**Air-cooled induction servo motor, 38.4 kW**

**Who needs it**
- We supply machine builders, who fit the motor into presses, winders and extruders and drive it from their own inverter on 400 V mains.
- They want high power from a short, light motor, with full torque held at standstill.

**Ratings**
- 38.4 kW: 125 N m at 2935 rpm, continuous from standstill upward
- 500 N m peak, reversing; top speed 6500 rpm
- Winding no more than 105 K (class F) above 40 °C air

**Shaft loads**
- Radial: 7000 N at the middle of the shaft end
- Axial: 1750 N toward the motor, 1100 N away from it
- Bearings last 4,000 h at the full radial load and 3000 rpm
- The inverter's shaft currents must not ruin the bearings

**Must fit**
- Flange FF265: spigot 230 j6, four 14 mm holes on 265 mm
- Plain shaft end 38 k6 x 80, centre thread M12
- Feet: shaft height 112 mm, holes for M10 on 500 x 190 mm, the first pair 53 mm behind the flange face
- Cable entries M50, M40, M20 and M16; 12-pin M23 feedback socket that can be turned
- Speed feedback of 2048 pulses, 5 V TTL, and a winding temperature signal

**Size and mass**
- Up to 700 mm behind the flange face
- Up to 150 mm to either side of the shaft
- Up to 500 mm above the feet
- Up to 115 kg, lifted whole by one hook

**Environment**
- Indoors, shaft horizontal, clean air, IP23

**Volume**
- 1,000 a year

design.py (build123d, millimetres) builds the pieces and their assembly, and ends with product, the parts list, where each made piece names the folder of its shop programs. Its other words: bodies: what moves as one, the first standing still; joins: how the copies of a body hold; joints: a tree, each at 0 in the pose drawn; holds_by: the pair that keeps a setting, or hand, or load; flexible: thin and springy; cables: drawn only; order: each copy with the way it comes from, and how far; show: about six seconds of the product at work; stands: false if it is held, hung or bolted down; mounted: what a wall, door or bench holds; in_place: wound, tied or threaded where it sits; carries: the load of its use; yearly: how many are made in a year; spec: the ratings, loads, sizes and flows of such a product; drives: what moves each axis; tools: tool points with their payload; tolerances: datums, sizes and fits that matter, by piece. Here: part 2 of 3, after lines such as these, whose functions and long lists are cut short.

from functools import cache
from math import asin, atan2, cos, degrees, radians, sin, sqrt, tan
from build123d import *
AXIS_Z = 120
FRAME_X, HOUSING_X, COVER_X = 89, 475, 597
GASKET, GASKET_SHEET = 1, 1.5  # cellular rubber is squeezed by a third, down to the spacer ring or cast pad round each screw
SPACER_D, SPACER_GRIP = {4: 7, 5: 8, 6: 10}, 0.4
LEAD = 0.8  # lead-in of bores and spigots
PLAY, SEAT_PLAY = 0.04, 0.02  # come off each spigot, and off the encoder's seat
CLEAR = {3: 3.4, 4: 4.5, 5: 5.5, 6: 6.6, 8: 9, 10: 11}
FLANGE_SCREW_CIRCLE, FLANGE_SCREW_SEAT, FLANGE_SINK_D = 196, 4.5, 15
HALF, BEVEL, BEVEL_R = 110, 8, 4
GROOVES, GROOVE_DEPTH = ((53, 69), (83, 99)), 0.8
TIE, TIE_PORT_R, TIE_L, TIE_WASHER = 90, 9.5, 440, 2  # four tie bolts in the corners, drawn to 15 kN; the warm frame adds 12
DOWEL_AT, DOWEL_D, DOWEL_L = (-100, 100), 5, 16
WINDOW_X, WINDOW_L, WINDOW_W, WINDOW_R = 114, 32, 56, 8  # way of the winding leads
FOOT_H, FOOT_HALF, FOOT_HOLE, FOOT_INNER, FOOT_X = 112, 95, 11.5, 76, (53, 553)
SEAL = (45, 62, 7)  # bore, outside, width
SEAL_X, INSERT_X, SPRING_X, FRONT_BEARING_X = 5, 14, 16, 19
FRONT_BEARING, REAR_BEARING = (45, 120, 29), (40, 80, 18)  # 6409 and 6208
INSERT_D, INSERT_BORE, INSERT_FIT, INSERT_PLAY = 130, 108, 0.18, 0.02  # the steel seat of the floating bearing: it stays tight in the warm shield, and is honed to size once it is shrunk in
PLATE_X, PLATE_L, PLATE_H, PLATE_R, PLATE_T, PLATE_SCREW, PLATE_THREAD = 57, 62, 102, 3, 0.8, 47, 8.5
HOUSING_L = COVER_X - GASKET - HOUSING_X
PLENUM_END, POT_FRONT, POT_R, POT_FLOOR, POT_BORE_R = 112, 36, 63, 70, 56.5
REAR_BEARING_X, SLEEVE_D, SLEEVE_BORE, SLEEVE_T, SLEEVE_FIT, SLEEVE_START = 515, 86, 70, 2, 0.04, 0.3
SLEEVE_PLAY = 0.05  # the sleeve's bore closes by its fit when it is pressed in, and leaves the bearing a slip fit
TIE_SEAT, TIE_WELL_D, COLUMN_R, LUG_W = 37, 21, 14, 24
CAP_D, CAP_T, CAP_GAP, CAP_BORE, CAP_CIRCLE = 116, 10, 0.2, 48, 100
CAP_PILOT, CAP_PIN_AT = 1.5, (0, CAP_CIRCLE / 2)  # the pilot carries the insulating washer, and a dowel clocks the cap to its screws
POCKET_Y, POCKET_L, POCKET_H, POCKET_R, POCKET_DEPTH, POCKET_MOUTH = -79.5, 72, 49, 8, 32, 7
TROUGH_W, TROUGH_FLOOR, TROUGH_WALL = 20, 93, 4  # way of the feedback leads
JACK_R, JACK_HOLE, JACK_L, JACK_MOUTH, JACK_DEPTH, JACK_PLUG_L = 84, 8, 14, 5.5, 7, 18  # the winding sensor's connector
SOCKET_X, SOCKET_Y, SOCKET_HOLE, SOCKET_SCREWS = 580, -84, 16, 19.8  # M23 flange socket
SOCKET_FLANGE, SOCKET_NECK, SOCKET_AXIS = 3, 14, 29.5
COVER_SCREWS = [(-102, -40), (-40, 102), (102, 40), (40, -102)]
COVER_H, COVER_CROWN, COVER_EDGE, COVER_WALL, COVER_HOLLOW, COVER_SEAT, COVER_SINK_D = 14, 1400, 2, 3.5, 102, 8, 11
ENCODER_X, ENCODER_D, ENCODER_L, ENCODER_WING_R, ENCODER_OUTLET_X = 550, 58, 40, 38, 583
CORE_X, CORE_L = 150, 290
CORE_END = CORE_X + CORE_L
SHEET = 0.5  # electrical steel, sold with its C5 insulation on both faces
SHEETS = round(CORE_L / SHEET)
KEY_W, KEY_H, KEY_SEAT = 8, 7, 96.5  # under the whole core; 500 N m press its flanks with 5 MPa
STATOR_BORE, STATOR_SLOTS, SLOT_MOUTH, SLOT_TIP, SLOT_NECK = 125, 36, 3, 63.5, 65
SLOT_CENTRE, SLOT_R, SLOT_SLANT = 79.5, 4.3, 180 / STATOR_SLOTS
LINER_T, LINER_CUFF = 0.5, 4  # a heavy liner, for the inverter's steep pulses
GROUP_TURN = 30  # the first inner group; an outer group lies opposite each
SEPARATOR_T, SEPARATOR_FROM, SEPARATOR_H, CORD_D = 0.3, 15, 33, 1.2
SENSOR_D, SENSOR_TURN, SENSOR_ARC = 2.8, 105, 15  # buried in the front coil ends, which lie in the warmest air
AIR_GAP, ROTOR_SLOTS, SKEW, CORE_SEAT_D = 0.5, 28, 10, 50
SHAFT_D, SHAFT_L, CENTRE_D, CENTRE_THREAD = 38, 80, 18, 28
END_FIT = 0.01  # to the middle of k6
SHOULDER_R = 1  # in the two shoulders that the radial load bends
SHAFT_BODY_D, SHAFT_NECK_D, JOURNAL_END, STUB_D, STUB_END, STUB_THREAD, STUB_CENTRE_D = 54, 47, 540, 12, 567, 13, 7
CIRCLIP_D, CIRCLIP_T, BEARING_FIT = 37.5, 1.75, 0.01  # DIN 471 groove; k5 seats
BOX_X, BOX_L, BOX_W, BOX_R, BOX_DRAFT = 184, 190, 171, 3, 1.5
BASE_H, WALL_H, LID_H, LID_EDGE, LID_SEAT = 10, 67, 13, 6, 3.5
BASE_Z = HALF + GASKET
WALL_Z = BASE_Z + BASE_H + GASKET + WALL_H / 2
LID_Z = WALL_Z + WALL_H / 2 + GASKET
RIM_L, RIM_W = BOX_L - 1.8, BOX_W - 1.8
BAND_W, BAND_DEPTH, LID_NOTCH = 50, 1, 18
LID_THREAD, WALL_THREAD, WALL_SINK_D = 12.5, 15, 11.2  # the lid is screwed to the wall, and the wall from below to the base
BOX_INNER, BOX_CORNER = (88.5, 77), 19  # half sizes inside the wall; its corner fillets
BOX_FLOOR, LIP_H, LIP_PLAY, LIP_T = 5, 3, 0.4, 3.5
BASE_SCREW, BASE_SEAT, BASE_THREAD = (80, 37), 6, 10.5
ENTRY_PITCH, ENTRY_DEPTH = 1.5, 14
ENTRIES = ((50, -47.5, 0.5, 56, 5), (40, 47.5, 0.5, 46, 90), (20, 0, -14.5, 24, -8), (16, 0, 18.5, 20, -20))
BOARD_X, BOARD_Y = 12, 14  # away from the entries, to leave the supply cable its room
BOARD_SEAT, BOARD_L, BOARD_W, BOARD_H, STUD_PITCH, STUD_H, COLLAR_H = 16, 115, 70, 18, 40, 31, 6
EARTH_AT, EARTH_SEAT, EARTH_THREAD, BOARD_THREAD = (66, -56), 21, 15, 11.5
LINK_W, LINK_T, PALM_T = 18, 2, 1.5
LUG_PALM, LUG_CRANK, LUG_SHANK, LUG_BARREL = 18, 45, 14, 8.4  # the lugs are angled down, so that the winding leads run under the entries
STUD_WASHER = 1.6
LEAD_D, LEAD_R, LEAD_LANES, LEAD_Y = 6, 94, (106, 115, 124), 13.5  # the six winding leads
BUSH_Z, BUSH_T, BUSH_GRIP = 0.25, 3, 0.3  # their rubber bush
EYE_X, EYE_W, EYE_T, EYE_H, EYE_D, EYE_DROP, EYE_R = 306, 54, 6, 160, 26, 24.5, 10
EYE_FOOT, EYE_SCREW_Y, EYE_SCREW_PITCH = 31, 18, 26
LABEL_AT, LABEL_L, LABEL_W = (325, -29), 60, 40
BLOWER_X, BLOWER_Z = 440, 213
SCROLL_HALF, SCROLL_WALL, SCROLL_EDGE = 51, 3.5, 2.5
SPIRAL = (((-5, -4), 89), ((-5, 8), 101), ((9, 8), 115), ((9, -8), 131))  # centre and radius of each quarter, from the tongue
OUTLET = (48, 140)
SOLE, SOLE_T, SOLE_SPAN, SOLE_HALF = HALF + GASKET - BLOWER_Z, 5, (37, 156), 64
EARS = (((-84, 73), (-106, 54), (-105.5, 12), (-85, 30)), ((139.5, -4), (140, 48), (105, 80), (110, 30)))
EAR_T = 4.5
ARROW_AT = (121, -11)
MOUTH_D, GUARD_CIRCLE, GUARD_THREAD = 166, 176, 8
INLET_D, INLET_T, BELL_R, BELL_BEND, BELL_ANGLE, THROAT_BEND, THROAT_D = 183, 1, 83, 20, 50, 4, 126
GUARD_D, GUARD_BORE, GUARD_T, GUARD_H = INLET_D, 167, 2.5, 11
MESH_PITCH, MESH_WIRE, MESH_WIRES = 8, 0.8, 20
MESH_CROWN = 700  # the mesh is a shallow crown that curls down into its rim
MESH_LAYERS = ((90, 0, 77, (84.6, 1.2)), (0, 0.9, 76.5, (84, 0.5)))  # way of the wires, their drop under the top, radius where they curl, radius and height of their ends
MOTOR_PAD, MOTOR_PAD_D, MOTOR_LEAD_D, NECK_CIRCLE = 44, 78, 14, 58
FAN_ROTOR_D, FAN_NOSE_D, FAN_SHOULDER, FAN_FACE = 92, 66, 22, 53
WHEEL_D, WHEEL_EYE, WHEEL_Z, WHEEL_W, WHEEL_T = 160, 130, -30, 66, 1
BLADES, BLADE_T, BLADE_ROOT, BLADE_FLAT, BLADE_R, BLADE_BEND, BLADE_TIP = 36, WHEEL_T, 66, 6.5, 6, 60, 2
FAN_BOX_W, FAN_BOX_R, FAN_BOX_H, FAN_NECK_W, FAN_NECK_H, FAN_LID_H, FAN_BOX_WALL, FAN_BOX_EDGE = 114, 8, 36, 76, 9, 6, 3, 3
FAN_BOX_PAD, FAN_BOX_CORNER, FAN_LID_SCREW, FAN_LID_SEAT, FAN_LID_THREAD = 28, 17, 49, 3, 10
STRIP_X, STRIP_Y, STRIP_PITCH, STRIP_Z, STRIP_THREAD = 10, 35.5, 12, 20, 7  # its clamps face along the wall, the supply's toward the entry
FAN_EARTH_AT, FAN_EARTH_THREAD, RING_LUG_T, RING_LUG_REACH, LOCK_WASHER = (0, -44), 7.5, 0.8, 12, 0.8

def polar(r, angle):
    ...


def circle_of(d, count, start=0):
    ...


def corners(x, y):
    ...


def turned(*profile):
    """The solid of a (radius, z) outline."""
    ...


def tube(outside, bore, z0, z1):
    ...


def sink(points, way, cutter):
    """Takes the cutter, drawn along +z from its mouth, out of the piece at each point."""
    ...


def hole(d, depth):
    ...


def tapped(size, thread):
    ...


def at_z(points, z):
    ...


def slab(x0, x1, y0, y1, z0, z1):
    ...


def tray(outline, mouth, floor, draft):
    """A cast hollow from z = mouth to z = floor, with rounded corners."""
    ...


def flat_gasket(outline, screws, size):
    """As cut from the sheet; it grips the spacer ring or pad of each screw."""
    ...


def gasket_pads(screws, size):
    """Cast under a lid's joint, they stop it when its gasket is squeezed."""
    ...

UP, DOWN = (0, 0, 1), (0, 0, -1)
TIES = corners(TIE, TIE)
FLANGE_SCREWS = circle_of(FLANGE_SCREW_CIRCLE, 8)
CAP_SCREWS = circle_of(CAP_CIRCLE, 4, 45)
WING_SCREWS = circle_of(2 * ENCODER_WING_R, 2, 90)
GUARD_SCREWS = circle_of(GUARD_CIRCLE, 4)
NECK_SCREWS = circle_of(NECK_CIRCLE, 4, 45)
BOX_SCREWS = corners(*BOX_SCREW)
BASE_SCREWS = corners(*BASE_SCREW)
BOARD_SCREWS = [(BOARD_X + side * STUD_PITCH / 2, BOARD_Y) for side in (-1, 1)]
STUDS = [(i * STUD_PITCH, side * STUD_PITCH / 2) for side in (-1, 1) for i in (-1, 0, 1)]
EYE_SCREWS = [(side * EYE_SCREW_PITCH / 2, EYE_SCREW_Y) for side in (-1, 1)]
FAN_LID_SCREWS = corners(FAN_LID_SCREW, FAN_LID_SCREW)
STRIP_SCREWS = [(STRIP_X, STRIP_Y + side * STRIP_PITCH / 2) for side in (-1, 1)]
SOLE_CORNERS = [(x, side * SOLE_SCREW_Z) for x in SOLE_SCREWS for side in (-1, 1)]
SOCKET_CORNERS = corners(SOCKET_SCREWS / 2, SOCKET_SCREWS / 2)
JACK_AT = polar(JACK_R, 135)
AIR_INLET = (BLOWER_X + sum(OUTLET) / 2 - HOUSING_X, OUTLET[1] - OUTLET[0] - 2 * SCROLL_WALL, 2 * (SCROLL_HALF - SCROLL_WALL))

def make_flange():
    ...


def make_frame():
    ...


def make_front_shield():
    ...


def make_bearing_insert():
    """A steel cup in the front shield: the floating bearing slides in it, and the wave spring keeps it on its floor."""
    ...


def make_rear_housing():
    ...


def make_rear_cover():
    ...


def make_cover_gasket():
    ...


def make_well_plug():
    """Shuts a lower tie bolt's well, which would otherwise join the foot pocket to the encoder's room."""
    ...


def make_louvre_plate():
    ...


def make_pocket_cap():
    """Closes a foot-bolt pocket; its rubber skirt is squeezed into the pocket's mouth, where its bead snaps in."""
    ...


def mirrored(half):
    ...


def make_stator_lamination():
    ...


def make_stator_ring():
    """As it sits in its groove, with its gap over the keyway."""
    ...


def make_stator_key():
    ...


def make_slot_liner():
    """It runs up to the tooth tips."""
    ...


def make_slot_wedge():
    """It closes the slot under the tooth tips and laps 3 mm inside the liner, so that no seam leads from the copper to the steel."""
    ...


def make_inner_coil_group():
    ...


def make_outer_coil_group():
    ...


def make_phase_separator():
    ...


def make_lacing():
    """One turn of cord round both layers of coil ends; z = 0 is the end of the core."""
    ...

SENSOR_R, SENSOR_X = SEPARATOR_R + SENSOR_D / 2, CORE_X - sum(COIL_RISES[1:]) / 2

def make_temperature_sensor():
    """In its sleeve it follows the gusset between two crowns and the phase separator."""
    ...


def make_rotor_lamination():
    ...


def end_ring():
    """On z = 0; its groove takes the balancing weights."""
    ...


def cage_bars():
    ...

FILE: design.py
def make_cage():
    """Bars and end rings, cast in one into the skewed stack."""
    with BuildPart() as cage:
        add([*cage_bars(), end_ring().mirror(Plane.XY), Pos(0, 0, CORE_L) * end_ring()])
    return cage.part


FRONT_SEAT_D, REAR_SEAT_D, ROTOR_SEAT_D = FRONT_BEARING[0] + BEARING_FIT, REAR_BEARING[0] + BEARING_FIT, CORE_SEAT_D + 0.06
FRONT_SHOULDER, CIRCLIP_X = FRONT_BEARING_X + FRONT_BEARING[2], REAR_BEARING_X + REAR_BEARING[2]


def shaft_steps():
    """Diameter, start and end of each step; z = 0 is the shoulder behind the shaft end."""
    ds = (SHAFT_D + END_FIT, FRONT_SEAT_D, SHAFT_BODY_D, ROTOR_SEAT_D, SHAFT_NECK_D, REAR_SEAT_D, STUB_D - SEAT_PLAY)
    zs = (-SHAFT_L, 0, FRONT_SHOULDER, CORE_X, CORE_END + 2, REAR_BEARING_X, JOURNAL_END, STUB_END)
    return list(zip(ds, zs, zs[1:]))


def centre_cone(d):
    return turned((0, 0), (d / 2, 0), (0, d / 2 / tan(radians(30))))


def make_shaft():
    profile = [(0, -SHAFT_L)]
    for d, z0, z1 in shaft_steps():
        front, rear = LEAD * (z0 < CORE_X), LEAD * (z1 > CORE_X)
        front, rear = (0.4, 0.4) if d == SHAFT_BODY_D else (front, rear)
        profile += [(d / 2 - front, z0), (d / 2, z0 + front)] if front else [(d / 2, z0)]
        profile += [(d / 2, z1 - rear), (d / 2 - rear, z1)] if rear else [(d / 2, z1)]
    with BuildPart() as shaft:
        add(turned(*profile, (0, STUB_END)))
        rims = shaft.edges().filter_by(GeomType.CIRCLE)
        fillet([rims.sort_by_distance((d / 2, 0, end))[0] for d, _, end in shaft_steps()[:2]], SHOULDER_R)
        add(tube(SHAFT_BODY_D, CIRCLIP_D, CIRCLIP_X, CIRCLIP_X + CIRCLIP_T + 0.1), mode=Mode.SUBTRACT)
        sink([(0, 0, -SHAFT_L)], UP, tapped(12, CENTRE_THREAD))
        sink([(0, 0, -SHAFT_L)], UP, centre_cone(CENTRE_D))
        sink([(0, 0, STUB_END)], DOWN, tapped(5, STUB_THREAD))
        sink([(0, 0, STUB_END)], DOWN, centre_cone(STUB_CENTRE_D))
    return shaft.part


def bearing_rings(bore, outside, width):
    """Radius of the inner ring's shoulder, of the balls' circle and of the outer ring's shoulder, and the balls' radius."""
    section = (outside - bore) / 2
    return bore / 2 + 0.31 * section, (bore + outside) / 4, outside / 2 - 0.27 * section, 0.3 * section


def inner_ring(bore, outside, width):
    """With its nine balls."""
    shoulder, circle, _, ball = bearing_rings(bore, outside, width)
    with BuildPart() as ring:
        add(tube(2 * shoulder, bore, 0, width))
        chamfer(ring.edges().filter_by(GeomType.CIRCLE).group_by(SortBy.RADIUS)[0], 1)
        with Locations((0, 0, width / 2)), PolarLocations(circle, 9, 20):
            Sphere(ball, rotation=(0, 90, 0))
    return ring.part


def outer_ring(bore, outside, width):
    """With its raceway and its two shields."""
    shoulder, circle, race, ball = bearing_rings(bore, outside, width)
    with BuildPart() as ring:
        add(tube(outside, 2 * race, 0, width))
        chamfer(ring.edges().filter_by(GeomType.CIRCLE).group_by(SortBy.RADIUS)[-1], 1)
        add([tube(2 * race, 2 * shoulder + 0.1, z, z + 0.8) for z in (1, width - 1.8)])
        with Locations((0, 0, width / 2)):
            Torus(circle, ball + 0.04, mode=Mode.SUBTRACT)
    return ring.part


def make_front_bearing_inner():
    return inner_ring(*FRONT_BEARING)


def make_front_bearing_outer():
    return outer_ring(*FRONT_BEARING)


def make_rear_bearing_inner():
    return inner_ring(*REAR_BEARING)


def make_rear_bearing_outer():
    return outer_ring(*REAR_BEARING)


def make_wave_spring():
    """Four waves of 1 mm strip, as fitted; 6 high when free."""
    strip, steps = 1, 48
    swing = (FRONT_BEARING_X - SPRING_X - strip) / 2
    with BuildPart() as spring:
        rims = [Edge.make_spline([(*polar(r, 360 * i / steps), swing * (1 - cos(radians(4 * 360 * i / steps)))) for i in range(steps)], periodic=True) for r in (INSERT_BORE / 2, FRONT_BEARING[1] / 2 - 0.1)]
        add(Solid.extrude(Face.make_surface_from_curves(*rims), (0, 0, strip)))
    return spring.part


def make_shaft_seal():
    shaft, seat, width = SEAL[0] / 2, SEAL[1] / 2, SEAL[2]
    return turned((shaft + 1, 0), (seat, 0), (seat, width), (seat - 2, width), (seat - 2, 2), (shaft + 3, 2), (shaft + 3, width - 0.5), (shaft + 0.8, width - 0.5), (shaft, width - 1.5), (shaft, width - 2.5), (shaft + 1, 2))


def make_circlip():
    with BuildPart() as clip:
        with BuildSketch():
            with Locations((0, -1)):
                Circle(CIRCLIP_D / 2 + 3.4)
            with Locations((0, CIRCLIP_D / 2 + 2)):
                RectangleRounded(14, 8, 2)
            Circle(CIRCLIP_D / 2, mode=Mode.SUBTRACT)
            Rectangle(3, CIRCLIP_D, align=(Align.CENTER, Align.MIN), mode=Mode.SUBTRACT)
            with Locations((-4.2, CIRCLIP_D / 2 + 3), (4.2, CIRCLIP_D / 2 + 3)):
                Circle(1.25, mode=Mode.SUBTRACT)
        extrude(amount=CIRCLIP_T)
    return clip.part


CAP_NOSE = REAR_BEARING_X - SLEEVE_T - (HOUSING_X + POT_FRONT - CAP_GAP)
CAP_L = CAP_T + CAP_NOSE + CAP_PILOT
CAP_PROFILE = [(CAP_BORE / 2, 0), (CAP_D / 2 - LEAD, 0), (CAP_D / 2, LEAD), (CAP_D / 2, CAP_T), (SLEEVE_D / 2 - 0.1, CAP_T), (SLEEVE_D / 2 - 0.1, CAP_T + CAP_NOSE - 0.5), (SLEEVE_D / 2 - 0.6, CAP_T + CAP_NOSE),
               (SLEEVE_BORE / 2 - 0.1, CAP_T + CAP_NOSE), (SLEEVE_BORE / 2 - 0.1, CAP_L - 0.5), (SLEEVE_BORE / 2 - 0.6, CAP_L), (CAP_BORE / 2, CAP_L)]


def make_bearing_cap():
    with BuildPart() as cap:
        add(turned(*CAP_PROFILE))
        sink(at_z(CAP_SCREWS, 0), UP, hole(6, CAP_T))
        sink([(*CAP_PIN_AT, 0)], UP, hole(DOWEL_D, CAP_T))
    return cap.part


def make_insulating_sleeve():
    """Keeps the inverter's shaft currents out of the rear bearing."""
    outside, bore, width = (SLEEVE_D + SLEEVE_FIT) / 2, (REAR_BEARING[1] + SLEEVE_PLAY) / 2, REAR_BEARING[2]
    return turned((bore + 0.5, SLEEVE_START), (outside, SLEEVE_START), (outside, width + SLEEVE_T - 0.5), (outside - 0.5, width + SLEEVE_T), (SLEEVE_BORE / 2, width + SLEEVE_T), (SLEEVE_BORE / 2, width), (bore, width), (bore, SLEEVE_START + 0.5))


def make_insulating_washer():
    return tube(SLEEVE_D - 0.3, SLEEVE_BORE, 0, SLEEVE_T)


# ---- Feedback
def make_encoder():
    """The body with its two spring wings; z = 0 is the floor of the pot."""
    front, r = ENCODER_X - HOUSING_X - POT_FLOOR, ENCODER_D / 2
    with BuildPart() as body:
        add(tube(ENCODER_D, 20.1, front, front + ENCODER_L))
        chamfer(body.edges().filter_by(GeomType.CIRCLE).group_by(SortBy.RADIUS)[-1], 1)
        for side in (-1, 1):
            with BuildSketch(Plane.YZ):
                Polygon(*[(side * y, z) for y, z in ((r - 8, front), (r - 8, front - 1), (r + 2, front - 1), (r + 2, 0), (ENCODER_WING_R + 5, 0), (ENCODER_WING_R + 5, 1), (r + 3, 1), (r + 3, front))], align=None)
            extrude(amount=7, both=True)
        sink(at_z(WING_SCREWS, 0), UP, hole(CLEAR[3], 1))
        with Locations(Plane(origin=(*polar(r, 135), ENCODER_OUTLET_X - HOUSING_X - POT_FLOOR), z_dir=(-1, 1, 0))):
            Cylinder(5.5, 12)
    return body.part


def make_encoder_hub():
    """Blind hollow shaft with an insulating liner; z = 0 is the end of the stub."""
    return turned((STUB_D / 2 + 0.5, -20), (10, -20), (10, 20), (5, 20), (5, 5), (2.75, 5), (2.75, 0), (STUB_D / 2, 0), (STUB_D / 2, -19.5))


def make_socket_flange():
    with BuildPart() as flange:
        with BuildSketch():
            RectangleRounded(26, 26, 3)
        extrude(amount=SOCKET_FLANGE)
        add(turned((0, 0), (10.6, 0), (10.6, 8), (9.8, 9), (9.8, SOCKET_NECK), (8.5, SOCKET_NECK), (8.5, SOCKET_NECK + 4), (0, SOCKET_NECK + 4)))
        sink(at_z(SOCKET_CORNERS, 0), UP, hole(CLEAR[3], SOCKET_FLANGE))
        sink([(0, 0, 0)], UP, hole(SOCKET_HOLE - 2, SOCKET_NECK + 4))
    return flange.part


def make_socket_elbow():
    """The twelve-pin M23 x 1 socket; it swivels on its flange."""
    along = Plane(origin=(0, 0, SOCKET_AXIS), x_dir=(0, 1, 0), z_dir=(1, 0, 0))
    with BuildPart() as elbow:
        add(turned((0, SOCKET_NECK), (10, SOCKET_NECK), (11, SOCKET_NECK + 2), (11, SOCKET_AXIS), (0, SOCKET_AXIS)))
        with BuildSketch(along.offset(-11.2)):
            RectangleRounded(24, 24, 9)
        extrude(amount=23.2)
        for side in (-1, 1):  # a diagonal rib parts the two hollows in each cheek
            with BuildSketch(Plane(origin=(0, side * 12, SOCKET_AXIS), x_dir=(1, 0, 0), z_dir=(0, -side, 0))):
                RectangleRounded(18, 12, 1.5)
                Rectangle(30, 1.5, rotation=35 * side, mode=Mode.SUBTRACT)
            extrude(amount=1, mode=Mode.SUBTRACT)
        with Locations(along):
            add(turned((0, 12), (10.5, 12), (10.5, 16), (12, 17), (12, 26), (11.3, 26), (11.3, 27.5), (12.3, 27.5), (12.3, 42), (13.5, 42), (13.5, 45), (11.5, 45), (11.5, 48), (9.5, 48), (9.5, 33), (0, 33)))
            with Locations(*at_z(circle_of(13, 9) + circle_of(5, 3), 38)):
                Cylinder(0.5, 10)
        sink([(0, 0, SOCKET_NECK)], UP, hole(17 + PLAY, 4))
    return elbow.part


def make_sensor_socket():
    """Snaps into the trough's floor and seals it; z = 0 is under its flange, and its keyed mouth looks into the air room."""
    r = JACK_HOLE / 2
    with BuildPart() as jack:
        add(turned((0, -JACK_L), (r - 0.3, -JACK_L), (r - 0.3, -TROUGH_WALL - 2), (r + 0.4, -TROUGH_WALL - 0.4), (r + 0.4, -TROUGH_WALL), (r, -TROUGH_WALL), (r, 0), (r + 1.5, 0), (r + 1.5, 1.5), (0, 1.5)))
        extrude(Plane.XY.offset(-JACK_L) * keyed(JACK_MOUTH), JACK_DEPTH, mode=Mode.SUBTRACT)
    return jack.part


def keyed(d):
    with BuildSketch() as section:
        Circle(d / 2)
        with Locations((d / 2, 0)):
            Rectangle(1, d, mode=Mode.SUBTRACT)
    return section.sketch


def make_sensor_plug():
    """On the end of the sensor's lead; z = 0 is the socket's mouth."""
    with BuildPart() as body:
        add(turned((0, -JACK_PLUG_L), (2.5, -JACK_PLUG_L), (4.5, 6 - JACK_PLUG_L), (4.5, 0), (0, 0)))
        extrude(keyed(JACK_MOUTH - PLAY), JACK_DEPTH - 0.5)
        chamfer(body.edges().group_by(Axis.Z)[-1], 0.4)
    return body.part


# ---- Terminal box: built upright about its own middle
def box_outline(length=RIM_L, width=RIM_W):
    """A shallow band runs down both ends."""
    with BuildSketch() as outline:
        RectangleRounded(length, width, BOX_R)
        with GridLocations(length + 2 * (3 - BAND_DEPTH), 0, 2, 1):
            RectangleRounded(6, BAND_W + 1.5, 2.5, mode=Mode.SUBTRACT)
    return outline.sketch


def box_opening(inset=0.0):
    """The inside of the wall, whose corners are filled for the screws of lid and base."""
    x, y = (half - inset for half in BOX_INNER)
    cut = BOX_CORNER - 0.586 * inset
    with BuildSketch() as opening:
        Rectangle(2 * x, 2 * y)
        chamfer(opening.vertices(), cut)
        fillet(opening.vertices(), max(10 - inset, 4))
    return opening.sketch


@cache
def box_base_casting():
    top = BASE_H + LIP_H
    with BuildPart() as base:
        extrude(Plane.XY.offset(BASE_H + 1) * box_outline(), -BASE_H - 2, taper=BOX_DRAFT)
        extrude(Plane.XY.offset(BASE_H) * box_opening(-0.6), LIP_H, taper=3)
        add(tray(box_opening(LIP_PLAY + LIP_T - 0.5), top, BOX_FLOOR, 3), mode=Mode.SUBTRACT)
        for points, r, high in ((BASE_SCREWS, 7.5, BASE_SEAT), (BOARD_SCREWS, 9, BOARD_SEAT), ([EARTH_AT], 9.5, EARTH_SEAT)):
            with Locations(*at_z(points, 1)):
                Cone(r + 0.05 * high, r, high, align=(Align.CENTER, Align.CENTER, Align.MIN))
    return base.part


def lead_window(grow=0.0):
    with BuildSketch() as window:
        with Locations((WINDOW_X - BOX_X + 1, 0)):
            RectangleRounded(WINDOW_L - 2 + 2 * grow, WINDOW_W + 2 * grow, WINDOW_R + grow)
    return window.sketch


def make_box_base():
    with BuildPart() as base:
        add(box_base_casting())
        add(slab(-100, 100, -100, 100, -2, 0), mode=Mode.SUBTRACT)
        with BuildSketch(Plane.XY.offset(BASE_H)):
            Rectangle(2 * BOX_L, 2 * BOX_W)
            add(box_opening(LIP_PLAY), mode=Mode.SUBTRACT)
        extrude(amount=LIP_H, mode=Mode.SUBTRACT)
        extrude(lead_window(), BASE_H, mode=Mode.SUBTRACT)
        sink(at_z(BASE_SCREWS, BASE_SEAT), UP, tube(12, 0, 0, 10))
        sink(at_z(BOARD_SCREWS, BOARD_SEAT), UP, tube(20, 0, 0, 3))
        sink(at_z([EARTH_AT], EARTH_SEAT), UP, tube(20, 0, 0, 3))
        sink(at_z(BASE_SCREWS, 0), UP, hole(CLEAR[6], BASE_SEAT))
        sink(at_z(BOX_SCREWS, 0), UP, hole(CLEAR[5], BASE_H))
        sink(at_z(BOX_SCREWS, 0), UP, turned((0, 0), (WALL_SINK_D / 2, 0), (0, WALL_SINK_D / 2)))
        sink(at_z(BOARD_SCREWS, BOARD_SEAT), DOWN, tapped(6, BOARD_THREAD))
        sink(at_z([EARTH_AT], EARTH_SEAT), DOWN, tapped(8, EARTH_THREAD))
    return base.part


@cache
def box_wall_casting():
    """Parted at half its height."""
    with BuildPart() as wall:
        extrude(box_outline(BOX_L, BOX_W), WALL_H / 2 + 1, taper=BOX_DRAFT)
        extrude(Plane.XY.offset(WALL_H / 2 + 1) * box_opening(), -WALL_H / 2 - 1, taper=BOX_DRAFT, mode=Mode.SUBTRACT)
        mirror(about=Plane.XY)
    return wall.part


ENTRY_FACE = -RIM_W / 2 + 0.2


def make_box_wall():
    with BuildPart() as wall:
        add(box_wall_casting())
        add(slab(-100, 100, ENTRY_FACE, 100, -WALL_H / 2, WALL_H / 2), mode=Mode.INTERSECT)
        sink(at_z(BOX_SCREWS, -WALL_H / 2), UP, tapped(5, WALL_THREAD))
        sink(at_z(BOX_SCREWS, WALL_H / 2), DOWN, tapped(5, LID_THREAD))
        for thread, x, z, _, _ in ENTRIES:
            sink([(x, ENTRY_FACE, z)], (0, 1, 0), hole(thread, ENTRY_DEPTH))
    return wall.part


def lid_vault(edge, top):
    """All that lies under the lid's arch, which runs across the box."""
    half = RIM_W / 2
    with BuildPart() as vault:
        with BuildSketch(Plane.YZ):
            with BuildLine():
                ThreePointArc((-half, edge), (0, top), (half, edge))
                Polyline((half, edge), (half + 2, edge - 0.4), (half + 2, -10), (-half - 2, -10), (-half - 2, edge - 0.4), (-half, edge))
            make_face()
        extrude(amount=BOX_L, both=True)
    return vault.part


@cache
def box_lid_casting():
    top = LID_H + 0.6
    with BuildPart() as hollow:
        extrude(Plane.XY.offset(-LIP_H) * box_opening(LIP_PLAY + LIP_T), LID_H + LIP_H, taper=3)
        add(lid_vault(LID_EDGE - 4, top - 4.7), mode=Mode.INTERSECT)
    with BuildPart() as band:
        with BuildSketch(Plane.XY.offset(LID_H - BAND_DEPTH - 1)):
            Rectangle(2 * BOX_L, BAND_W)
        extrude(amount=5, taper=-10)
        add(lid_vault(LID_EDGE - BAND_DEPTH, top - BAND_DEPTH), mode=Mode.SUBTRACT)
    with BuildPart() as lid:
        extrude(box_outline(), LID_H + 2, taper=BOX_DRAFT)
        add(lid_vault(LID_EDGE, top), mode=Mode.INTERSECT)
        add(band.part, mode=Mode.SUBTRACT)
        with BuildSketch(Plane.XY.offset(LID_SEAT)):
            with Locations(*corners(RIM_L / 2, RIM_W / 2)):
                RectangleRounded(2 * LID_NOTCH - 3, 2 * LID_NOTCH - 1, 7)
        extrude(amount=LID_H, taper=-5, mode=Mode.SUBTRACT)
        extrude(box_opening(LIP_PLAY), -LIP_H, taper=3)
        add(hollow.part, mode=Mode.SUBTRACT)
        gasket_pads(BOX_SCREWS, 5)
    return lid.part


def make_box_lid():
    with BuildPart() as lid:
        add(box_lid_casting())
        sink(at_z(BOX_SCREWS, 0), UP, hole(CLEAR[5], LID_H))
    return lid.part


def make_box_gasket():
    with BuildSketch() as outline:
        add(box_outline(RIM_L - 0.4, RIM_W - 1))
        add(box_opening(), mode=Mode.SUBTRACT)
    return flat_gasket(outline.sketch, BOX_SCREWS, 5)


def make_base_gasket():
    with BuildSketch() as outline:
        RectangleRounded(RIM_L - 4, 2 * GROOVES[0][0] - 2, 5)
        add(lead_window(-1.5), mode=Mode.SUBTRACT)
    return flat_gasket(outline.sketch, BASE_SCREWS, 6)


def make_lead_bush():
    """Pressed into the base's window, on the gasket: it grips the leads and keeps them off the metal, and the cooling air out of the box."""
    with BuildPart() as bush:
        with BuildSketch():
            add(lead_window(BUSH_GRIP))
            with Locations(*[(lane - BOX_X, side * LEAD_Y) for lane in LEAD_LANES for side in (-1, 1)]):
                Circle((LEAD_D - BUSH_GRIP) / 2, mode=Mode.SUBTRACT)
        extrude(amount=BUSH_T)
    return bush.part


def blanking_plug(thread, head):
    """Domed head with a screwdriver slot; the thread points to -z."""
    r, rim, length = head / 2, 4.5, 9
    top = rim + head / 40
    with BuildPart() as plug:
        with BuildSketch(Plane.XZ) as profile:
            with BuildLine():
                Polyline((0, top), (0, -1), (thread / 2 - 3, -1), (thread / 2 - 3, -length), (thread / 2 - 1, -length), (thread / 2, 1 - length), (thread / 2, 0), (r, 0), (r, rim))
                TangentArc((0, top), (r, rim), tangent=(1, 0))
            make_face()
            fillet(profile.vertices().sort_by_distance((r, rim, 0))[0], 2.2)
        revolve(axis=Axis.Z)
        with Locations((0, 0, top)):
            Box(min(18, head / 2), 2, 6, mode=Mode.SUBTRACT)
    return plug.part


def make_plug_m50():
    return blanking_plug(ENTRIES[0][0], ENTRIES[0][3])


def make_plug_m40():
    return blanking_plug(ENTRIES[1][0], ENTRIES[1][3])


def make_plug_m20():
    return blanking_plug(ENTRIES[2][0], ENTRIES[2][3])


def make_plug_m16():
    return blanking_plug(ENTRIES[3][0], ENTRIES[3][3])


BOARD_SCREW_SEAT = 10


def make_terminal_board():
    fixing = [(x - BOARD_X, y - BOARD_Y) for x, y in BOARD_SCREWS]
    with BuildPart() as board:
        with BuildSketch():
            RectangleRounded(BOARD_L, BOARD_W, 8)
        extrude(amount=BOARD_H)
        with Locations((0, 0, BOARD_H + 2)):
            Box(BOARD_L, 3, 4)
            with GridLocations(STUD_PITCH, 0, 2, 1):
                Box(3, BOARD_W, 4)
                Cylinder(9, 4)
        sink(at_z(fixing, 0), UP, hole(CLEAR[6], BOARD_H))
        sink(at_z(fixing, BOARD_SCREW_SEAT), UP, tube(13, 0, 0, BOARD_H))
        sink(at_z(STUDS, BOARD_H), DOWN, hole(8, 11))
    return board.part


def make_terminal_stud():
    """Moulded into the board; z = 0 is the board's top."""
    with BuildPart() as stud:
        add(turned((0, -11), (4, -11), (4, STUD_H - 0.8), (3.2, STUD_H), (0, STUD_H)))
        with BuildSketch():
            RegularPolygon(8, 6, major_radius=False)
        extrude(amount=COLLAR_H)
    return stud.part


def lug_palm(stud, length, barrel):
    with BuildSketch() as palm:
        Circle(stud)
        Rectangle(length, 0.8 * barrel, align=(Align.MIN, Align.CENTER))
        Circle(stud / 2 + 0.2, mode=Mode.SUBTRACT)
    return palm.sketch


def lug_barrel(end, d):
    """From the plane of its open end back to the palm."""
    with BuildPart() as barrel:
        with BuildSketch(end):
            Circle(d / 2)
        extrude(amount=-1.5 * d)
    return barrel.part


LUG_END = Pos(LUG_PALM, 0) * Rot(0, LUG_CRANK, 0) * Pos(LUG_SHANK, 0, LUG_BARREL / 2 - 0.2) * Rot(0, 90, 0)


def make_cable_lug():
    crank = Axis((LUG_PALM, 0, 0), (0, 1, 0))
    with BuildPart() as lug:
        extrude(lug_palm(8, LUG_PALM, LUG_BARREL), PALM_T)
        edge = lug.faces().sort_by(Axis.X)[-1]
        revolve(edge, crank, LUG_CRANK)
        extrude(edge.rotate(crank, LUG_CRANK), LUG_SHANK - 4)
        add(lug_barrel(Plane(LUG_END), LUG_BARREL))
    return lug.part


def make_earth_lug():
    barrel = 3.4
    with BuildPart() as lug:
        extrude(lug_palm(4, RING_LUG_REACH - 2, barrel), RING_LUG_T)
        add(lug_barrel(Plane(origin=(RING_LUG_REACH, 0, barrel / 2 - 0.2), z_dir=(1, 0, 0)), barrel))
    return lug.part


def make_link():
    with BuildPart() as link:
        with BuildSketch():
            SlotCenterToCenter(STUD_PITCH, LINK_W, rotation=90)
            with GridLocations(0, STUD_PITCH, 1, 2):
                Circle(CLEAR[8] / 2, mode=Mode.SUBTRACT)
        extrude(amount=LINK_T)
    return link.part


# ---- On top of the frame
def make_lifting_lug():
    half = EYE_T / 2
    with BuildPart() as lug:
        with BuildSketch(Plane.YZ) as section:
            Polygon((-half, 0), (EYE_FOOT, 0), (EYE_FOOT, EYE_T), (half, EYE_T), (half, EYE_H), (-half, EYE_H), align=None)
            fillet(section.vertices().sort_by_distance((-half, 0, 0))[0], 2 * EYE_T)
            fillet(section.vertices().sort_by_distance((half, EYE_T, 0))[0], EYE_T)
        extrude(amount=EYE_W / 2, both=True)
        fillet(lug.edges().filter_by(Axis.Y).group_by(Axis.Z)[-1], EYE_R)
        fillet(lug.edges().filter_by(Axis.Z).group_by(Axis.Y)[-1], EYE_R - 2)
        sink([(0, -half, EYE_H - EYE_DROP)], (0, 1, 0), hole(EYE_D, EYE_T))
        sink(at_z(EYE_SCREWS, 0), UP, hole(CLEAR[10], EYE_T))
    return lug.part


def make_rating_plate():
    with BuildPart() as plate:
        with BuildSketch():
            RectangleRounded(LABEL_L, LABEL_W, 2)
        extrude(amount=0.3)
    return plate.part


# ---- Blower
def scroll_outline(inset, bottom, tongue):
    """Four quarter circles that widen toward the outlet; tongue is the radius at the outlet's front wall."""
    (c0, r0), (c1, r1), (c2, r2), (c3, r3) = [(Vector(c), r - inset) for c, r in SPIRAL]
    front, rear = OUTLET[0] + inset, OUTLET[1] - inset
    last = degrees(asin((front - c0.X) / r0))
    meet = c0 + Vector(*polar(r0, last - 90))
    with BuildSketch() as outline:
        with BuildLine():
            Polyline(meet, (front, bottom), (rear, bottom), c3 + (r3, 0))
            for quarter, (centre, r) in enumerate(((c3, r3), (c2, r2), (c1, r1))):
                CenterArc(centre, r, 90 * quarter, 90)
            CenterArc(c0, r0, 270, last)
        make_face()
        fillet(outline.vertices().sort_by_distance(meet)[0], tongue)
    return outline.sketch

def make_scroll():
    """Die cast in two halves that meet at the ears; a pad in its back carries the motor."""
    left, right = SOLE_SPAN
    with BuildPart() as scroll:
        extrude(scroll_outline(0, SOLE + 1, 3), SCROLL_HALF, taper=1)
        fillet([e for e in scroll.edges().group_by(Axis.Z)[-1] if e.bounding_box().max.Y > SOLE + 4], SCROLL_EDGE)
        add(slab(left, right, SOLE, SOLE + SOLE_T, 0, SOLE_HALF))
        with BuildSketch():
            for ear in EARS:
                Polygon(*ear, align=None)
        extrude(amount=EAR_T, taper=3)
        add(tray(scroll_outline(SCROLL_WALL, SOLE - 10, 2.5), 0, SCROLL_HALF - SCROLL_WALL, 1), mode=Mode.SUBTRACT)
        mirror(about=Plane.XY)
        add(turned((0, -MOTOR_PAD), (MOTOR_PAD_D / 2, -MOTOR_PAD), (MOTOR_PAD_D / 2 + 4, 3 - SCROLL_HALF), (0, 3 - SCROLL_HALF)))
        with Locations(*at_z(GUARD_SCREWS, SCROLL_HALF - 11)):
            Cone(3.9, 4.1, 8, align=(Align.CENTER, Align.CENTER, Align.MIN))
        with BuildSketch(Plane.XY.offset(SCROLL_HALF)):  # the way of the air
            with Locations(ARROW_AT):
                Polygon(*mirrored([(10.5, 2.5), (-2, 2.5), (-2, 5), (-10.5, 0.6)]), rotation=90, align=None)
        extrude(amount=0.6)
        sink([(x, SOLE, z) for x, z in SOLE_CORNERS], (0, 1, 0), hole(CLEAR[5], SOLE_T))
        sink([(0, 0, SCROLL_HALF)], DOWN, hole(MOUTH_D, 12))
        sink(at_z(GUARD_SCREWS, SCROLL_HALF), DOWN, tapped(4, GUARD_THREAD))
        sink([(0, 0, -SCROLL_HALF)], UP, hole(MOTOR_LEAD_D, 8))
        sink(at_z(NECK_SCREWS, -SCROLL_HALF), UP, hole(4, 8))
    return scroll.part


def make_blower_gasket():
    _, length, width = AIR_INLET
    with BuildSketch() as outline:
        with Locations((sum(SOLE_SPAN) / 2 - 0.5, 0)):
            RectangleRounded(SOLE_SPAN[1] - SOLE_SPAN[0], 2 * SOLE_HALF + 1, 2)
        with Locations((sum(OUTLET) / 2, 0)):
            RectangleRounded(length, width, 4, mode=Mode.SUBTRACT)
    return flat_gasket(outline.sketch, SOLE_CORNERS, 5)


def dish(lift, rim, top):
    """All that lies between top and the inlet ring's underside raised by lift: flat rim, bell and flat bottom."""
    with BuildPart() as hollow:
        with BuildSketch(Plane.XZ):
            with BuildLine():
                bell = JernArc((BELL_R, lift), (-1, 0), BELL_BEND + lift, BELL_ANGLE)
                lip = JernArc(bell @ 1, bell % 1, THROAT_BEND - lift, -BELL_ANGLE)
                Polyline(lip @ 1, (0, (lip @ 1).Y), (0, top), (rim, top), (rim, lift), (BELL_R, lift))
            make_face()
        revolve(axis=Axis.Z)
    return hollow.part


def make_inlet_ring():
    with BuildPart() as ring:
        add(dish(0, INLET_D / 2, 2 * INLET_T))
        add(dish(INLET_T, INLET_D, 3 * INLET_T), mode=Mode.SUBTRACT)
        Cylinder(THROAT_D / 2, 2 * BELL_BEND, mode=Mode.SUBTRACT)
        sink(at_z(GUARD_SCREWS, 0), UP, hole(CLEAR[4], INLET_T))
    return ring.part


def mesh_wire(offset, drop, curl, foot):
    """Runs along x, so far off the middle: over the crown, and down into the rim at both ends."""
    def at(r, z=None):
        return sqrt(r * r - offset * offset), z or GUARD_H - MESH_WIRE / 2 - drop - MESH_CROWN + sqrt(MESH_CROWN ** 2 - r * r)

    with BuildPart() as wire:
        with BuildLine(Plane.XZ.offset(offset)) as path:
            arch = ThreePointArc(mirrored_x(at(curl)), at(offset), at(curl))
            TangentArc(arch @ 0, mirrored_x(at(*foot)), tangent=-(arch % 0))
            TangentArc(arch @ 1, at(*foot), tangent=arch % 1)
        with BuildSketch(Plane(origin=path.wire() @ 0, z_dir=path.wire() % 0)):
            Circle(MESH_WIRE / 2)
        sweep()
    return wire.part


def mirrored_x(point):
    return -point[0], point[1]


def make_guard():
    """Round wires, welded where they cross and pressed to shape; a folded rim of sheet grips their ends."""
    wires = [mesh_wire(MESH_PITCH * (i + 0.5), *form).rotate(Axis.Z, way + half) for way, *form in MESH_LAYERS for i in range(MESH_WIRES // 2) for half in (0, 180)]
    with BuildPart() as guard:
        add(tube(GUARD_D, GUARD_BORE, 0, GUARD_T))
        fillet(guard.edges().filter_by(GeomType.CIRCLE).group_by(SortBy.RADIUS)[-1], 1)
        sink(at_z(GUARD_SCREWS, 0), UP, hole(CLEAR[4], GUARD_T))
        add(wires)
    return guard.part


def make_blower_wheel():
    """Disc, blades and ring; the blades are curved forward, that is clockwise from the inlet."""
    with BuildSketch() as blade:
        with BuildLine():
            root = Line((BLADE_ROOT, 0), (BLADE_ROOT + BLADE_FLAT, 0))
            bend = JernArc(root @ 1, root % 1, BLADE_R + BLADE_T / 2, -BLADE_BEND)
            PolarLine(bend @ 1, BLADE_TIP, -BLADE_BEND)
        trace(line_width=BLADE_T)
    with BuildPart() as wheel:
        with BuildSketch(Plane.XY.offset(WHEEL_Z + WHEEL_T)):
            with PolarLocations(0, BLADES):
                add(blade.sketch)
        extrude(amount=WHEEL_W, dir=UP)
        add([tube(WHEEL_D, FAN_ROTOR_D, WHEEL_Z, WHEEL_Z + WHEEL_T), tube(WHEEL_D, WHEEL_EYE, WHEEL_Z + WHEEL_T + WHEEL_W, WHEEL_Z + 2 * WHEEL_T + WHEEL_W)])
    return wheel.part


FAN_CUP_END = WHEEL_Z - 3


def make_blower_stator():
    """The fixed part of the external-rotor motor: its flange, and the stator inside the cup."""
    with BuildPart() as stator:
        add(turned((0, -MOTOR_PAD), (37, -MOTOR_PAD), (37, FAN_CUP_END - 1), (33.9, FAN_CUP_END - 1), (33.9, FAN_SHOULDER - 6), (0, FAN_SHOULDER - 6)))
        add(tube(MOTOR_LEAD_D, 0, -MOTOR_PAD - 4, -MOTOR_PAD))
    return stator.part


def make_blower_rotor():
    r = FAN_ROTOR_D / 2
    with BuildPart() as rotor:
        add(turned((34, FAN_CUP_END - 2), (r + 6, FAN_CUP_END - 2), (r + 6, WHEEL_Z), (r, WHEEL_Z), (r, FAN_SHOULDER), (r - 4, FAN_SHOULDER + 1), (r - 5, FAN_SHOULDER + 8),
                   (FAN_NOSE_D / 2 + 1, FAN_FACE - 2), (FAN_NOSE_D / 2 - 1, FAN_FACE), (0, FAN_FACE), (0, FAN_SHOULDER - 5.9), (34, FAN_SHOULDER - 5.9)))
        with BuildSketch(Plane.XY.offset(FAN_SHOULDER + 10)):
            with PolarLocations(r - 5, 18):
                SlotOverall(14, 7)
        extrude(amount=FAN_FACE, mode=Mode.SUBTRACT)
        sink(at_z(circle_of(32, 8), FAN_FACE), DOWN, hole(8, 6))
        add(tube(12, 9, FAN_FACE - 1, FAN_FACE), mode=Mode.SUBTRACT)
    return rotor.part


def fan_box_outline():
    """A flat for a cable entry stands on each side."""
    with BuildSketch() as outline:
        RectangleRounded(FAN_BOX_W - 1, FAN_BOX_W - 1, FAN_BOX_R)
        Rectangle(FAN_BOX_W, FAN_BOX_PAD)
        Rectangle(FAN_BOX_PAD, FAN_BOX_W)
        fillet([v for v in outline.vertices() if min(abs(v.X), abs(v.Y)) < FAN_BOX_PAD and max(abs(v.X), abs(v.Y)) < FAN_BOX_W / 2 - 0.1], 0.4)
    return outline.sketch


def fan_box_opening(corner=FAN_BOX_CORNER):
    """Its corners are filled for the lid's screws."""
    side = FAN_BOX_W - 1 - 2 * FAN_BOX_WALL
    with BuildSketch() as opening:
        Rectangle(side, side)
        chamfer(opening.vertices(), corner)
        fillet(opening.vertices(), 6)
    return opening.sketch


def fan_box_shell(joint, height, draft):
    """The outside of box or lid, from their joint; its far edges are rounded."""
    with BuildPart() as envelope:
        with BuildSketch(Plane.XY.offset(joint)):
            RectangleRounded(FAN_BOX_W + 0.2, FAN_BOX_W + 0.2, FAN_BOX_R + 0.5)
        extrude(amount=height, taper=draft)
        fillet(envelope.edges().group_by(Axis.Z)[-1 if height > 0 else 0], FAN_BOX_EDGE)
    with BuildPart() as shell:
        extrude(Plane.XY.offset(joint) * fan_box_outline(), height, taper=draft)
        add(envelope.part, mode=Mode.INTERSECT)
    return shell.part


FAN_RIM = FAN_NECK_H + FAN_BOX_H
FAN_ENTRY = (0.6 - FAN_BOX_W / 2, 0, FAN_RIM - 20)
FAN_FLOOR_HOLES = ((NECK_SCREWS, CLEAR[4]), ([(0, 0)], MOTOR_LEAD_D + 2))


@cache
def blower_box_casting():
    """z = 0 is the face of its neck."""
    floor = FAN_NECK_H + FAN_BOX_WALL
    with BuildPart() as box:
        add(fan_box_shell(FAN_RIM, -FAN_BOX_H, 1))
        with BuildSketch(Plane.XY.offset(FAN_NECK_H)):
            RectangleRounded(FAN_NECK_W, FAN_NECK_W, 14)
        extrude(amount=-FAN_NECK_H, taper=3)
        add(tray(fan_box_opening(), FAN_RIM, floor, 1.5), mode=Mode.SUBTRACT)
        with BuildSketch(Plane.XY.offset(floor)):
            RectangleRounded(FAN_NECK_W - 2 * FAN_BOX_WALL, FAN_NECK_W - 2 * FAN_BOX_WALL, 14 - FAN_BOX_WALL)
        extrude(amount=-FAN_NECK_H, taper=3, mode=Mode.SUBTRACT)
        with BuildSketch(Plane.XY.offset(floor)):  # room for the entry's thread
            with Locations((FAN_BOX_WALL + 2 - FAN_BOX_W / 2, 0)):
                Rectangle(4.4, FAN_BOX_PAD - 4)
        extrude(amount=FAN_RIM - floor - 4, taper=1.5)
        for at, r, foot in ((STRIP_SCREWS[0], 3.5, FAN_BOX_WALL), (STRIP_SCREWS[1], 3.5, floor), (FAN_EARTH_AT, 4.2, floor)):
            with Locations(at):
                add(turned((0, foot), (r + 0.5, foot), (r, STRIP_Z), (0, STRIP_Z)))
    return box.part


def make_blower_box():
    with BuildPart() as box:
        add(blower_box_casting())
        sink([FAN_ENTRY], (-1, 0, 0), tube(22, 0, 0, 2))
        sink([FAN_ENTRY], (1, 0, 0), hole(ENTRIES[3][0], 8))
        sink(at_z(FAN_LID_SCREWS, FAN_RIM), DOWN, tapped(4, FAN_LID_THREAD))
        sink(at_z(STRIP_SCREWS, STRIP_Z), DOWN, tapped(3, STRIP_THREAD))
        sink(at_z([FAN_EARTH_AT], STRIP_Z), DOWN, tapped(4, FAN_EARTH_THREAD))
        for points, d in FAN_FLOOR_HOLES:
            sink(at_z(points, 0), UP, hole(d, FAN_BOX_WALL))
    return box.part


@cache
def blower_lid_casting():
    with BuildPart() as lid:
        add(fan_box_shell(0, FAN_LID_H, 3))
        add(tray(fan_box_opening(), 0, FAN_LID_H - FAN_BOX_WALL, 3), mode=Mode.SUBTRACT)
        sink(at_z(FAN_LID_SCREWS, FAN_LID_SEAT), UP, turned((0, 0), (4.3, 0), (4.7, FAN_LID_H), (0, FAN_LID_H)))
        gasket_pads(FAN_LID_SCREWS, 4)
    return lid.part


def make_blower_lid():
    with BuildPart() as lid:
        add(blower_lid_casting())
        sink(at_z(FAN_LID_SCREWS, 0), UP, hole(CLEAR[4], FAN_LID_SEAT))
    return lid.part


def make_blower_lid_gasket():
    with BuildSketch() as outline:
        RectangleRounded(FAN_BOX_W - 0.8, FAN_BOX_W - 0.8, FAN_BOX_R)
        add(fan_box_opening(FAN_BOX_CORNER + 1.5), mode=Mode.SUBTRACT)
    return flat_gasket(outline.sketch, FAN_LID_SCREWS, 4)


def make_neck_gasket():
    with BuildSketch() as outline:
        RectangleRounded(FAN_NECK_W - 1, FAN_NECK_W - 1, 13.5)
        Circle(FAN_FLOOR_HOLES[1][1] / 2, mode=Mode.SUBTRACT)
    return flat_gasket(outline.sketch, NECK_SCREWS, 4)


POLES = [i * STRIP_PITCH for i in (-1, 0, 1)]


def make_terminal_strip():
    with BuildPart() as strip:
        with GridLocations(STRIP_PITCH, 0, len(POLES), 1):
            Box(STRIP_PITCH - 6, 20, 14, align=(Align.CENTER, Align.CENTER, Align.MIN))
        Box(len(POLES) * STRIP_PITCH - 6, 10, 4, align=(Align.CENTER, Align.CENTER, Align.MIN))
        sink([(x, y, 14) for x in POLES for y in (-5, 5)], DOWN, hole(4, 4))
        sink([(y - STRIP_Y, 0, 0) for _, y in STRIP_SCREWS], UP, hole(3.2, 4))
    return strip.part


# ---- Standard parts: a screw's origin is under its head, and its shank points to -z
def shank(d, length):
    tip = min(0.6, 0.12 * d)
    return [(0, -length), (d / 2 - tip, -length), (d / 2, tip - length), (d / 2, 0)]


def socket_screw(d, length):
    """ISO 4762"""
    head, key = {3: (5.5, 2.5), 4: (7, 3), 5: (8.5, 4), 6: (10, 5), 8: (13, 6), 10: (16, 8)}[d]
    with BuildPart() as screw:
        add(turned(*shank(d, length), (head / 2, 0), (head / 2, 0.9 * d), (head / 2 - 0.09 * d, d), (0, d)))
        with BuildSketch(Plane.XY.offset(d)):
            RegularPolygon(key / 2, 6, major_radius=False)
        extrude(amount=-0.55 * d, mode=Mode.SUBTRACT)
    return screw.part


def pan_screw(d, length):
    """ISO 7045"""
    head, high = {3: (5.6, 2.4), 4: (8, 3.1), 5: (9.5, 3.7)}[d]
    with BuildPart() as screw:
        add(turned(*shank(d, length), (head / 2, 0), (head / 2, 0.45 * high), (0.44 * head, 0.78 * high), (0.3 * head, high), (0, high)))
        with BuildSketch(Plane.XY.offset(high)):
            Rectangle(d, 0.22 * d)
            Rectangle(0.22 * d, d)
        extrude(amount=-0.6 * high, mode=Mode.SUBTRACT)
    return screw.part


def button_screw(d, length):
    """ISO 7380, M4"""
    with BuildPart() as screw:
        add(turned(*shank(d, length), (3.8, 0), (3.8, 0.33), (3.45, 0.9), (2.6, 1.7), (1.55, 2.2), (0, 2.2)))
        with BuildSketch(Plane.XY.offset(2.2)):
            RegularPolygon(1.25, 6, major_radius=False)
        extrude(amount=-1.4, mode=Mode.SUBTRACT)
    return screw.part


def make_wall_screw():
    """ISO 10642, M5 x 25; its origin is the top of its head."""
    with BuildPart() as screw:
        add(turned(*shank(5, 25)[:-1], (2.5, 2.5 - WALL_SINK_D / 2), (WALL_SINK_D / 2, 0), (0, 0)))
        with BuildSketch():
            RegularPolygon(1.5, 6, major_radius=False)
        extrude(amount=-2.3, mode=Mode.SUBTRACT)
    return screw.part


def hexagon(high):
    """13 across flats, with chamfered corners."""
    with BuildPart() as head:
        with BuildSketch():
            RegularPolygon(6.5, 6, major_radius=False)
        extrude(amount=high)
        add(turned((0, 0), (6.4, 0), (7.6, 0.9), (7.6, high - 0.9), (6.4, high), (0, high)), mode=Mode.INTERSECT)
    return head.part


def make_stud_nut():
    with BuildPart() as nut:
        add(hexagon(6.8))
        sink([(0, 0, 0)], UP, hole(8, 7))
    return nut.part


def make_earth_screw():
    with BuildPart() as screw:
        add([hexagon(5.3), turned(*shank(8, 16), (0, 0))])
    return screw.part


def make_washer():
    return tube(16, 8.4, 0, STUD_WASHER)


def make_tie_washer():
    return tube(20, 10.5, 0, TIE_WASHER)


def lock_washer(bore, outside):
    """Serrated outside, as pressed flat."""
    with BuildPart() as washer:
        with BuildSketch():
            Circle(outside / 2)
            Circle(bore / 2, mode=Mode.SUBTRACT)
            with PolarLocations(outside / 2, 12):
                Rectangle(outside / 4, 0.3, mode=Mode.SUBTRACT)
        extrude(amount=LOCK_WASHER)
    return washer.part


def spacer(size):
    return tube(SPACER_D[size], size + 0.3, 0, GASKET)


def make_dowel():
    r = DOWEL_D / 2
    return turned((0, 0), (r - 0.5, 0), (r, 0.5), (r, DOWEL_L - 0.5), (r - 0.5, DOWEL_L), (0, DOWEL_L))


# ---- Places
def facing(point, way, x_dir=None):
    return Location(Plane(origin=point, x_dir=x_dir, z_dir=way))


def axial(x, turn=0):
    """On the shaft's axis, x behind the flange face."""
    return facing((x, 0, AXIS_Z), (1, 0, 0), (0, 1, 0)) * Rot(0, 0, turn)


def in_blower(z=0, turn=0):
    return facing((BLOWER_X, -z, AXIS_Z + BLOWER_Z), (0, -1, 0), (1, 0, 0)) * Rot(0, 0, turn)


def on_top(x, y, z):
    """Upright, z above the shaft's axis."""
    return Location((x, y, AXIS_Z + z))


def each(place, points, z=0, flip=False):
    return [place * Pos(x, y, z) * Rot(180 * flip, 0, 0) for x, y in points]


def side_face(x, z, side, out=0):
    return facing((x, side * (HALF + out), AXIS_Z + z), (0, side, 0), (-side, 0, 0))


BASE = on_top(BOX_X, 0, BASE_Z)
BOARD = BASE * Pos(BOARD_X, BOARD_Y, BOARD_SEAT)
SQUEEZED = Pos(0, 0, (GASKET - GASKET_SHEET) / 2)
BOX_JOINTS = [on_top(BOX_X, 0, z) for z in (BASE_Z + BASE_H, LID_Z - GASKET)]
FAN_BOX = facing((BLOWER_X, SCROLL_HALF + GASKET, AXIS_Z + BLOWER_Z), (0, 1, 0), (-1, 0, 0))
FAN_EARTH = FAN_BOX * Pos(*FAN_EARTH_AT, STRIP_Z)
SOCKET = on_top(SOCKET_X, SOCKET_Y, HALF)
POT_X = HOUSING_X + POT_FLOOR
PALM_Z = BOARD_H + COLLAR_H
SLOT_TURNS = [SLOT_SLANT * (2 * i + 1) for i in range(STATOR_SLOTS)]
GROUP_TURNS = [GROUP_TURN + 120 * i for i in range(3)]
LACING_TURNS = [GROUP_TURN + 60 * i + offset for i in range(6) for offset in (20, 40)]
LUG_TURNS = [180, 230, 230, 205, 130, 130]
JACK = axial(HOUSING_X + TROUGH_FLOOR) * Pos(*JACK_AT)
CAP = axial(HOUSING_X + POT_FRONT - CAP_GAP - CAP_T)
STRIP = FAN_BOX * Pos(STRIP_X, STRIP_Y, STRIP_Z) * Rot(0, 0, 90)
PLUGS = [facing((BOX_X + x, ENTRY_FACE, AXIS_Z + WALL_Z + z), (0, -1, 0), (1, 0, 0)) * Rot(0, 0, slot) for _, x, z, _, slot in ENTRIES]

if __name__ == "__main__":
    stator_lamination, rotor_lamination, liner, wedge = make_stator_lamination(), make_rotor_lamination(), make_slot_liner(), make_slot_wedge()
    inner_group, outer_group, separator, lacing = make_inner_coil_group(), make_outer_coil_group(), make_phase_separator(), make_lacing()
    louvre_plate, pocket_cap, box_gasket, plug_m16 = make_louvre_plate(), make_pocket_cap(), make_box_gasket(), make_plug_m16()
    stud, lug, link, washer, nut, dowel = make_terminal_stud(), make_cable_lug(), make_link(), make_washer(), make_stud_nut(), make_dowel()
    flange_screw, tie_bolt, cap_screw, lug_screw = socket_screw(8, 25), socket_screw(10, TIE_L), socket_screw(6, 45), socket_screw(10, 16)
    base_screw, board_screw, wing_screw, louvre_screw = socket_screw(6, 16), socket_screw(6, 20), socket_screw(3, 6), button_screw(4, 8)
    cover_screw, lid_screw, sole_screw, guard_screw, flange_socket_screw = pan_screw(5, 20), pan_screw(5, 16), pan_screw(5, 14), pan_screw(4, 10), pan_screw(3, 8)
    fan_lid_screw, neck_screw, strip_screw = pan_screw(4, 12), pan_screw(4, 10), pan_screw(3, 10)
    spacer_m4, spacer_m5, spacer_m6, lock_m4, lock_m8, well_plug = spacer(4), spacer(5), spacer(6), lock_washer(4.3, 8), lock_washer(8.4, 15), make_well_plug()
    wall_screw, tie_washer = make_wall_screw(), make_tie_washer()
    core_ends = [axial(CORE_X) * Rot(180, 0, 0), axial(CORE_END)]
    assembly = Compound(children=[
        axial(FRAME_X) * make_frame(),  # Frame-1
        axial(0) * make_front_shield(),  # Front shield-1
        axial(0) * make_flange(),  # Flange-1
        axial(HOUSING_X) * make_rear_housing(),  # Rear housing-1
        *[place * well_plug for place in each(axial(HOUSING_X), TIES[2:], HOUSING_L)],  # Well plug
        axial(COVER_X - GASKET) * SQUEEZED * make_cover_gasket(),  # Cover gasket-1
        *[place * spacer_m5 for place in each(axial(COVER_X - GASKET), COVER_SCREWS)],  # Cover spacer
        axial(COVER_X) * make_rear_cover(),  # Rear cover-1
        *[axial(x - DOWEL_L / 2) * Pos(*DOWEL_AT) * dowel for x in (FRAME_X, HOUSING_X)],  # Dowel
        *[place * tie_washer for place in each(axial(HOUSING_X), TIES, TIE_SEAT)],  # Tie washer
        *[place * tie_bolt for place in each(axial(HOUSING_X), TIES, TIE_SEAT + TIE_WASHER)],  # Tie bolt
        *[place * flange_screw for place in each(axial(0), FLANGE_SCREWS, FLANGE_SCREW_SEAT, True)],  # Flange screw
        *[place * cover_screw for place in each(axial(COVER_X), COVER_SCREWS, COVER_SEAT)],  # Cover screw
        *[side_face(PLATE_X, 0, side) * louvre_plate for side in (-1, 1)],  # Louvre plate
        *[side_face(PLATE_X, z, side, PLATE_T) * louvre_screw for side in (-1, 1) for z in (-PLATE_SCREW, PLATE_SCREW)],  # Louvre screw
        *[side_face(FOOT_X[1], POCKET_Y, side) * pocket_cap for side in (-1, 1)],  # Pocket cap
        *[axial(CORE_X + i * SHEET) * stator_lamination for i in range(SHEETS)],  # Stator lamination
        axial(CORE_X) * Pos(0, -KEY_SEAT) * make_stator_key(),  # Stator key-1
        axial(CORE_END) * make_stator_ring(),  # Stator snap ring-1
        *[axial(CORE_X - LINER_CUFF, turn) * liner for turn in SLOT_TURNS],  # Slot liner
        *[axial(CORE_X - LINER_CUFF, turn) * wedge for turn in SLOT_TURNS],  # Slot wedge
        *[axial(CORE_X + CORE_L / 2, turn) * inner_group for turn in GROUP_TURNS],  # Inner coil group
        *[axial(CORE_X + CORE_L / 2, turn + 180) * outer_group for turn in GROUP_TURNS],  # Outer coil group
        *[end * Pos(0, 0, SEPARATOR_FROM) * separator for end in core_ends],  # Phase separator
        *[end * Rot(0, 0, turn) * lacing for end in core_ends for turn in LACING_TURNS],  # Lacing
        axial(SENSOR_X, SENSOR_TURN) * make_temperature_sensor(),  # Temperature sensor-1
        axial(0) * make_shaft(),  # Shaft-1
        *[axial(CORE_X + i * SHEET, SKEW * (i + 0.5) * SHEET / CORE_L) * rotor_lamination for i in range(SHEETS)],  # Rotor lamination
        axial(CORE_X) * make_cage(),  # Cage-1
        axial(SEAL_X) * make_shaft_seal(),  # Shaft seal-1
        axial(0) * make_bearing_insert(),  # Bearing insert-1
        axial(SPRING_X) * make_wave_spring(),  # Wave spring-1
        axial(FRONT_BEARING_X) * make_front_bearing_outer(),  # Front bearing outer-1
        axial(FRONT_BEARING_X) * make_front_bearing_inner(),  # Front bearing inner-1
        axial(REAR_BEARING_X) * make_rear_bearing_outer(),  # Rear bearing outer-1
        axial(REAR_BEARING_X) * make_rear_bearing_inner(),  # Rear bearing inner-1
        axial(CIRCLIP_X) * make_circlip(),  # Circlip-1
        axial(REAR_BEARING_X) * make_insulating_sleeve(),  # Insulating sleeve-1
        axial(REAR_BEARING_X - SLEEVE_T) * make_insulating_washer(),  # Insulating washer-1
        CAP * make_bearing_cap(),  # Bearing cap-1
        CAP * Pos(*CAP_PIN_AT, CAP_T - DOWEL_L / 2) * dowel,  # Dowel-3
        *[place * cap_screw for place in each(axial(POT_X), CAP_SCREWS)],  # Cap screw
        axial(POT_X) * make_encoder(),  # Encoder-1
        axial(STUB_END) * make_encoder_hub(),  # Encoder hub-1
        axial(STUB_END + 5) * socket_screw(5, 16),  # Hub screw-1
        *[place * wing_screw for place in each(axial(POT_X), WING_SCREWS, 1)],  # Wing screw
        JACK * make_sensor_socket(),  # Sensor socket-1
        JACK * Pos(0, 0, -JACK_L) * make_sensor_plug(),  # Sensor plug-1
        SOCKET * make_socket_flange(),  # Socket flange-1
        SOCKET * make_socket_elbow(),  # Socket elbow-1
        *[place * flange_socket_screw for place in each(SOCKET, SOCKET_CORNERS, SOCKET_FLANGE)],  # Socket screw
        on_top(BOX_X, 0, HALF) * SQUEEZED * make_base_gasket(),  # Base gasket-1
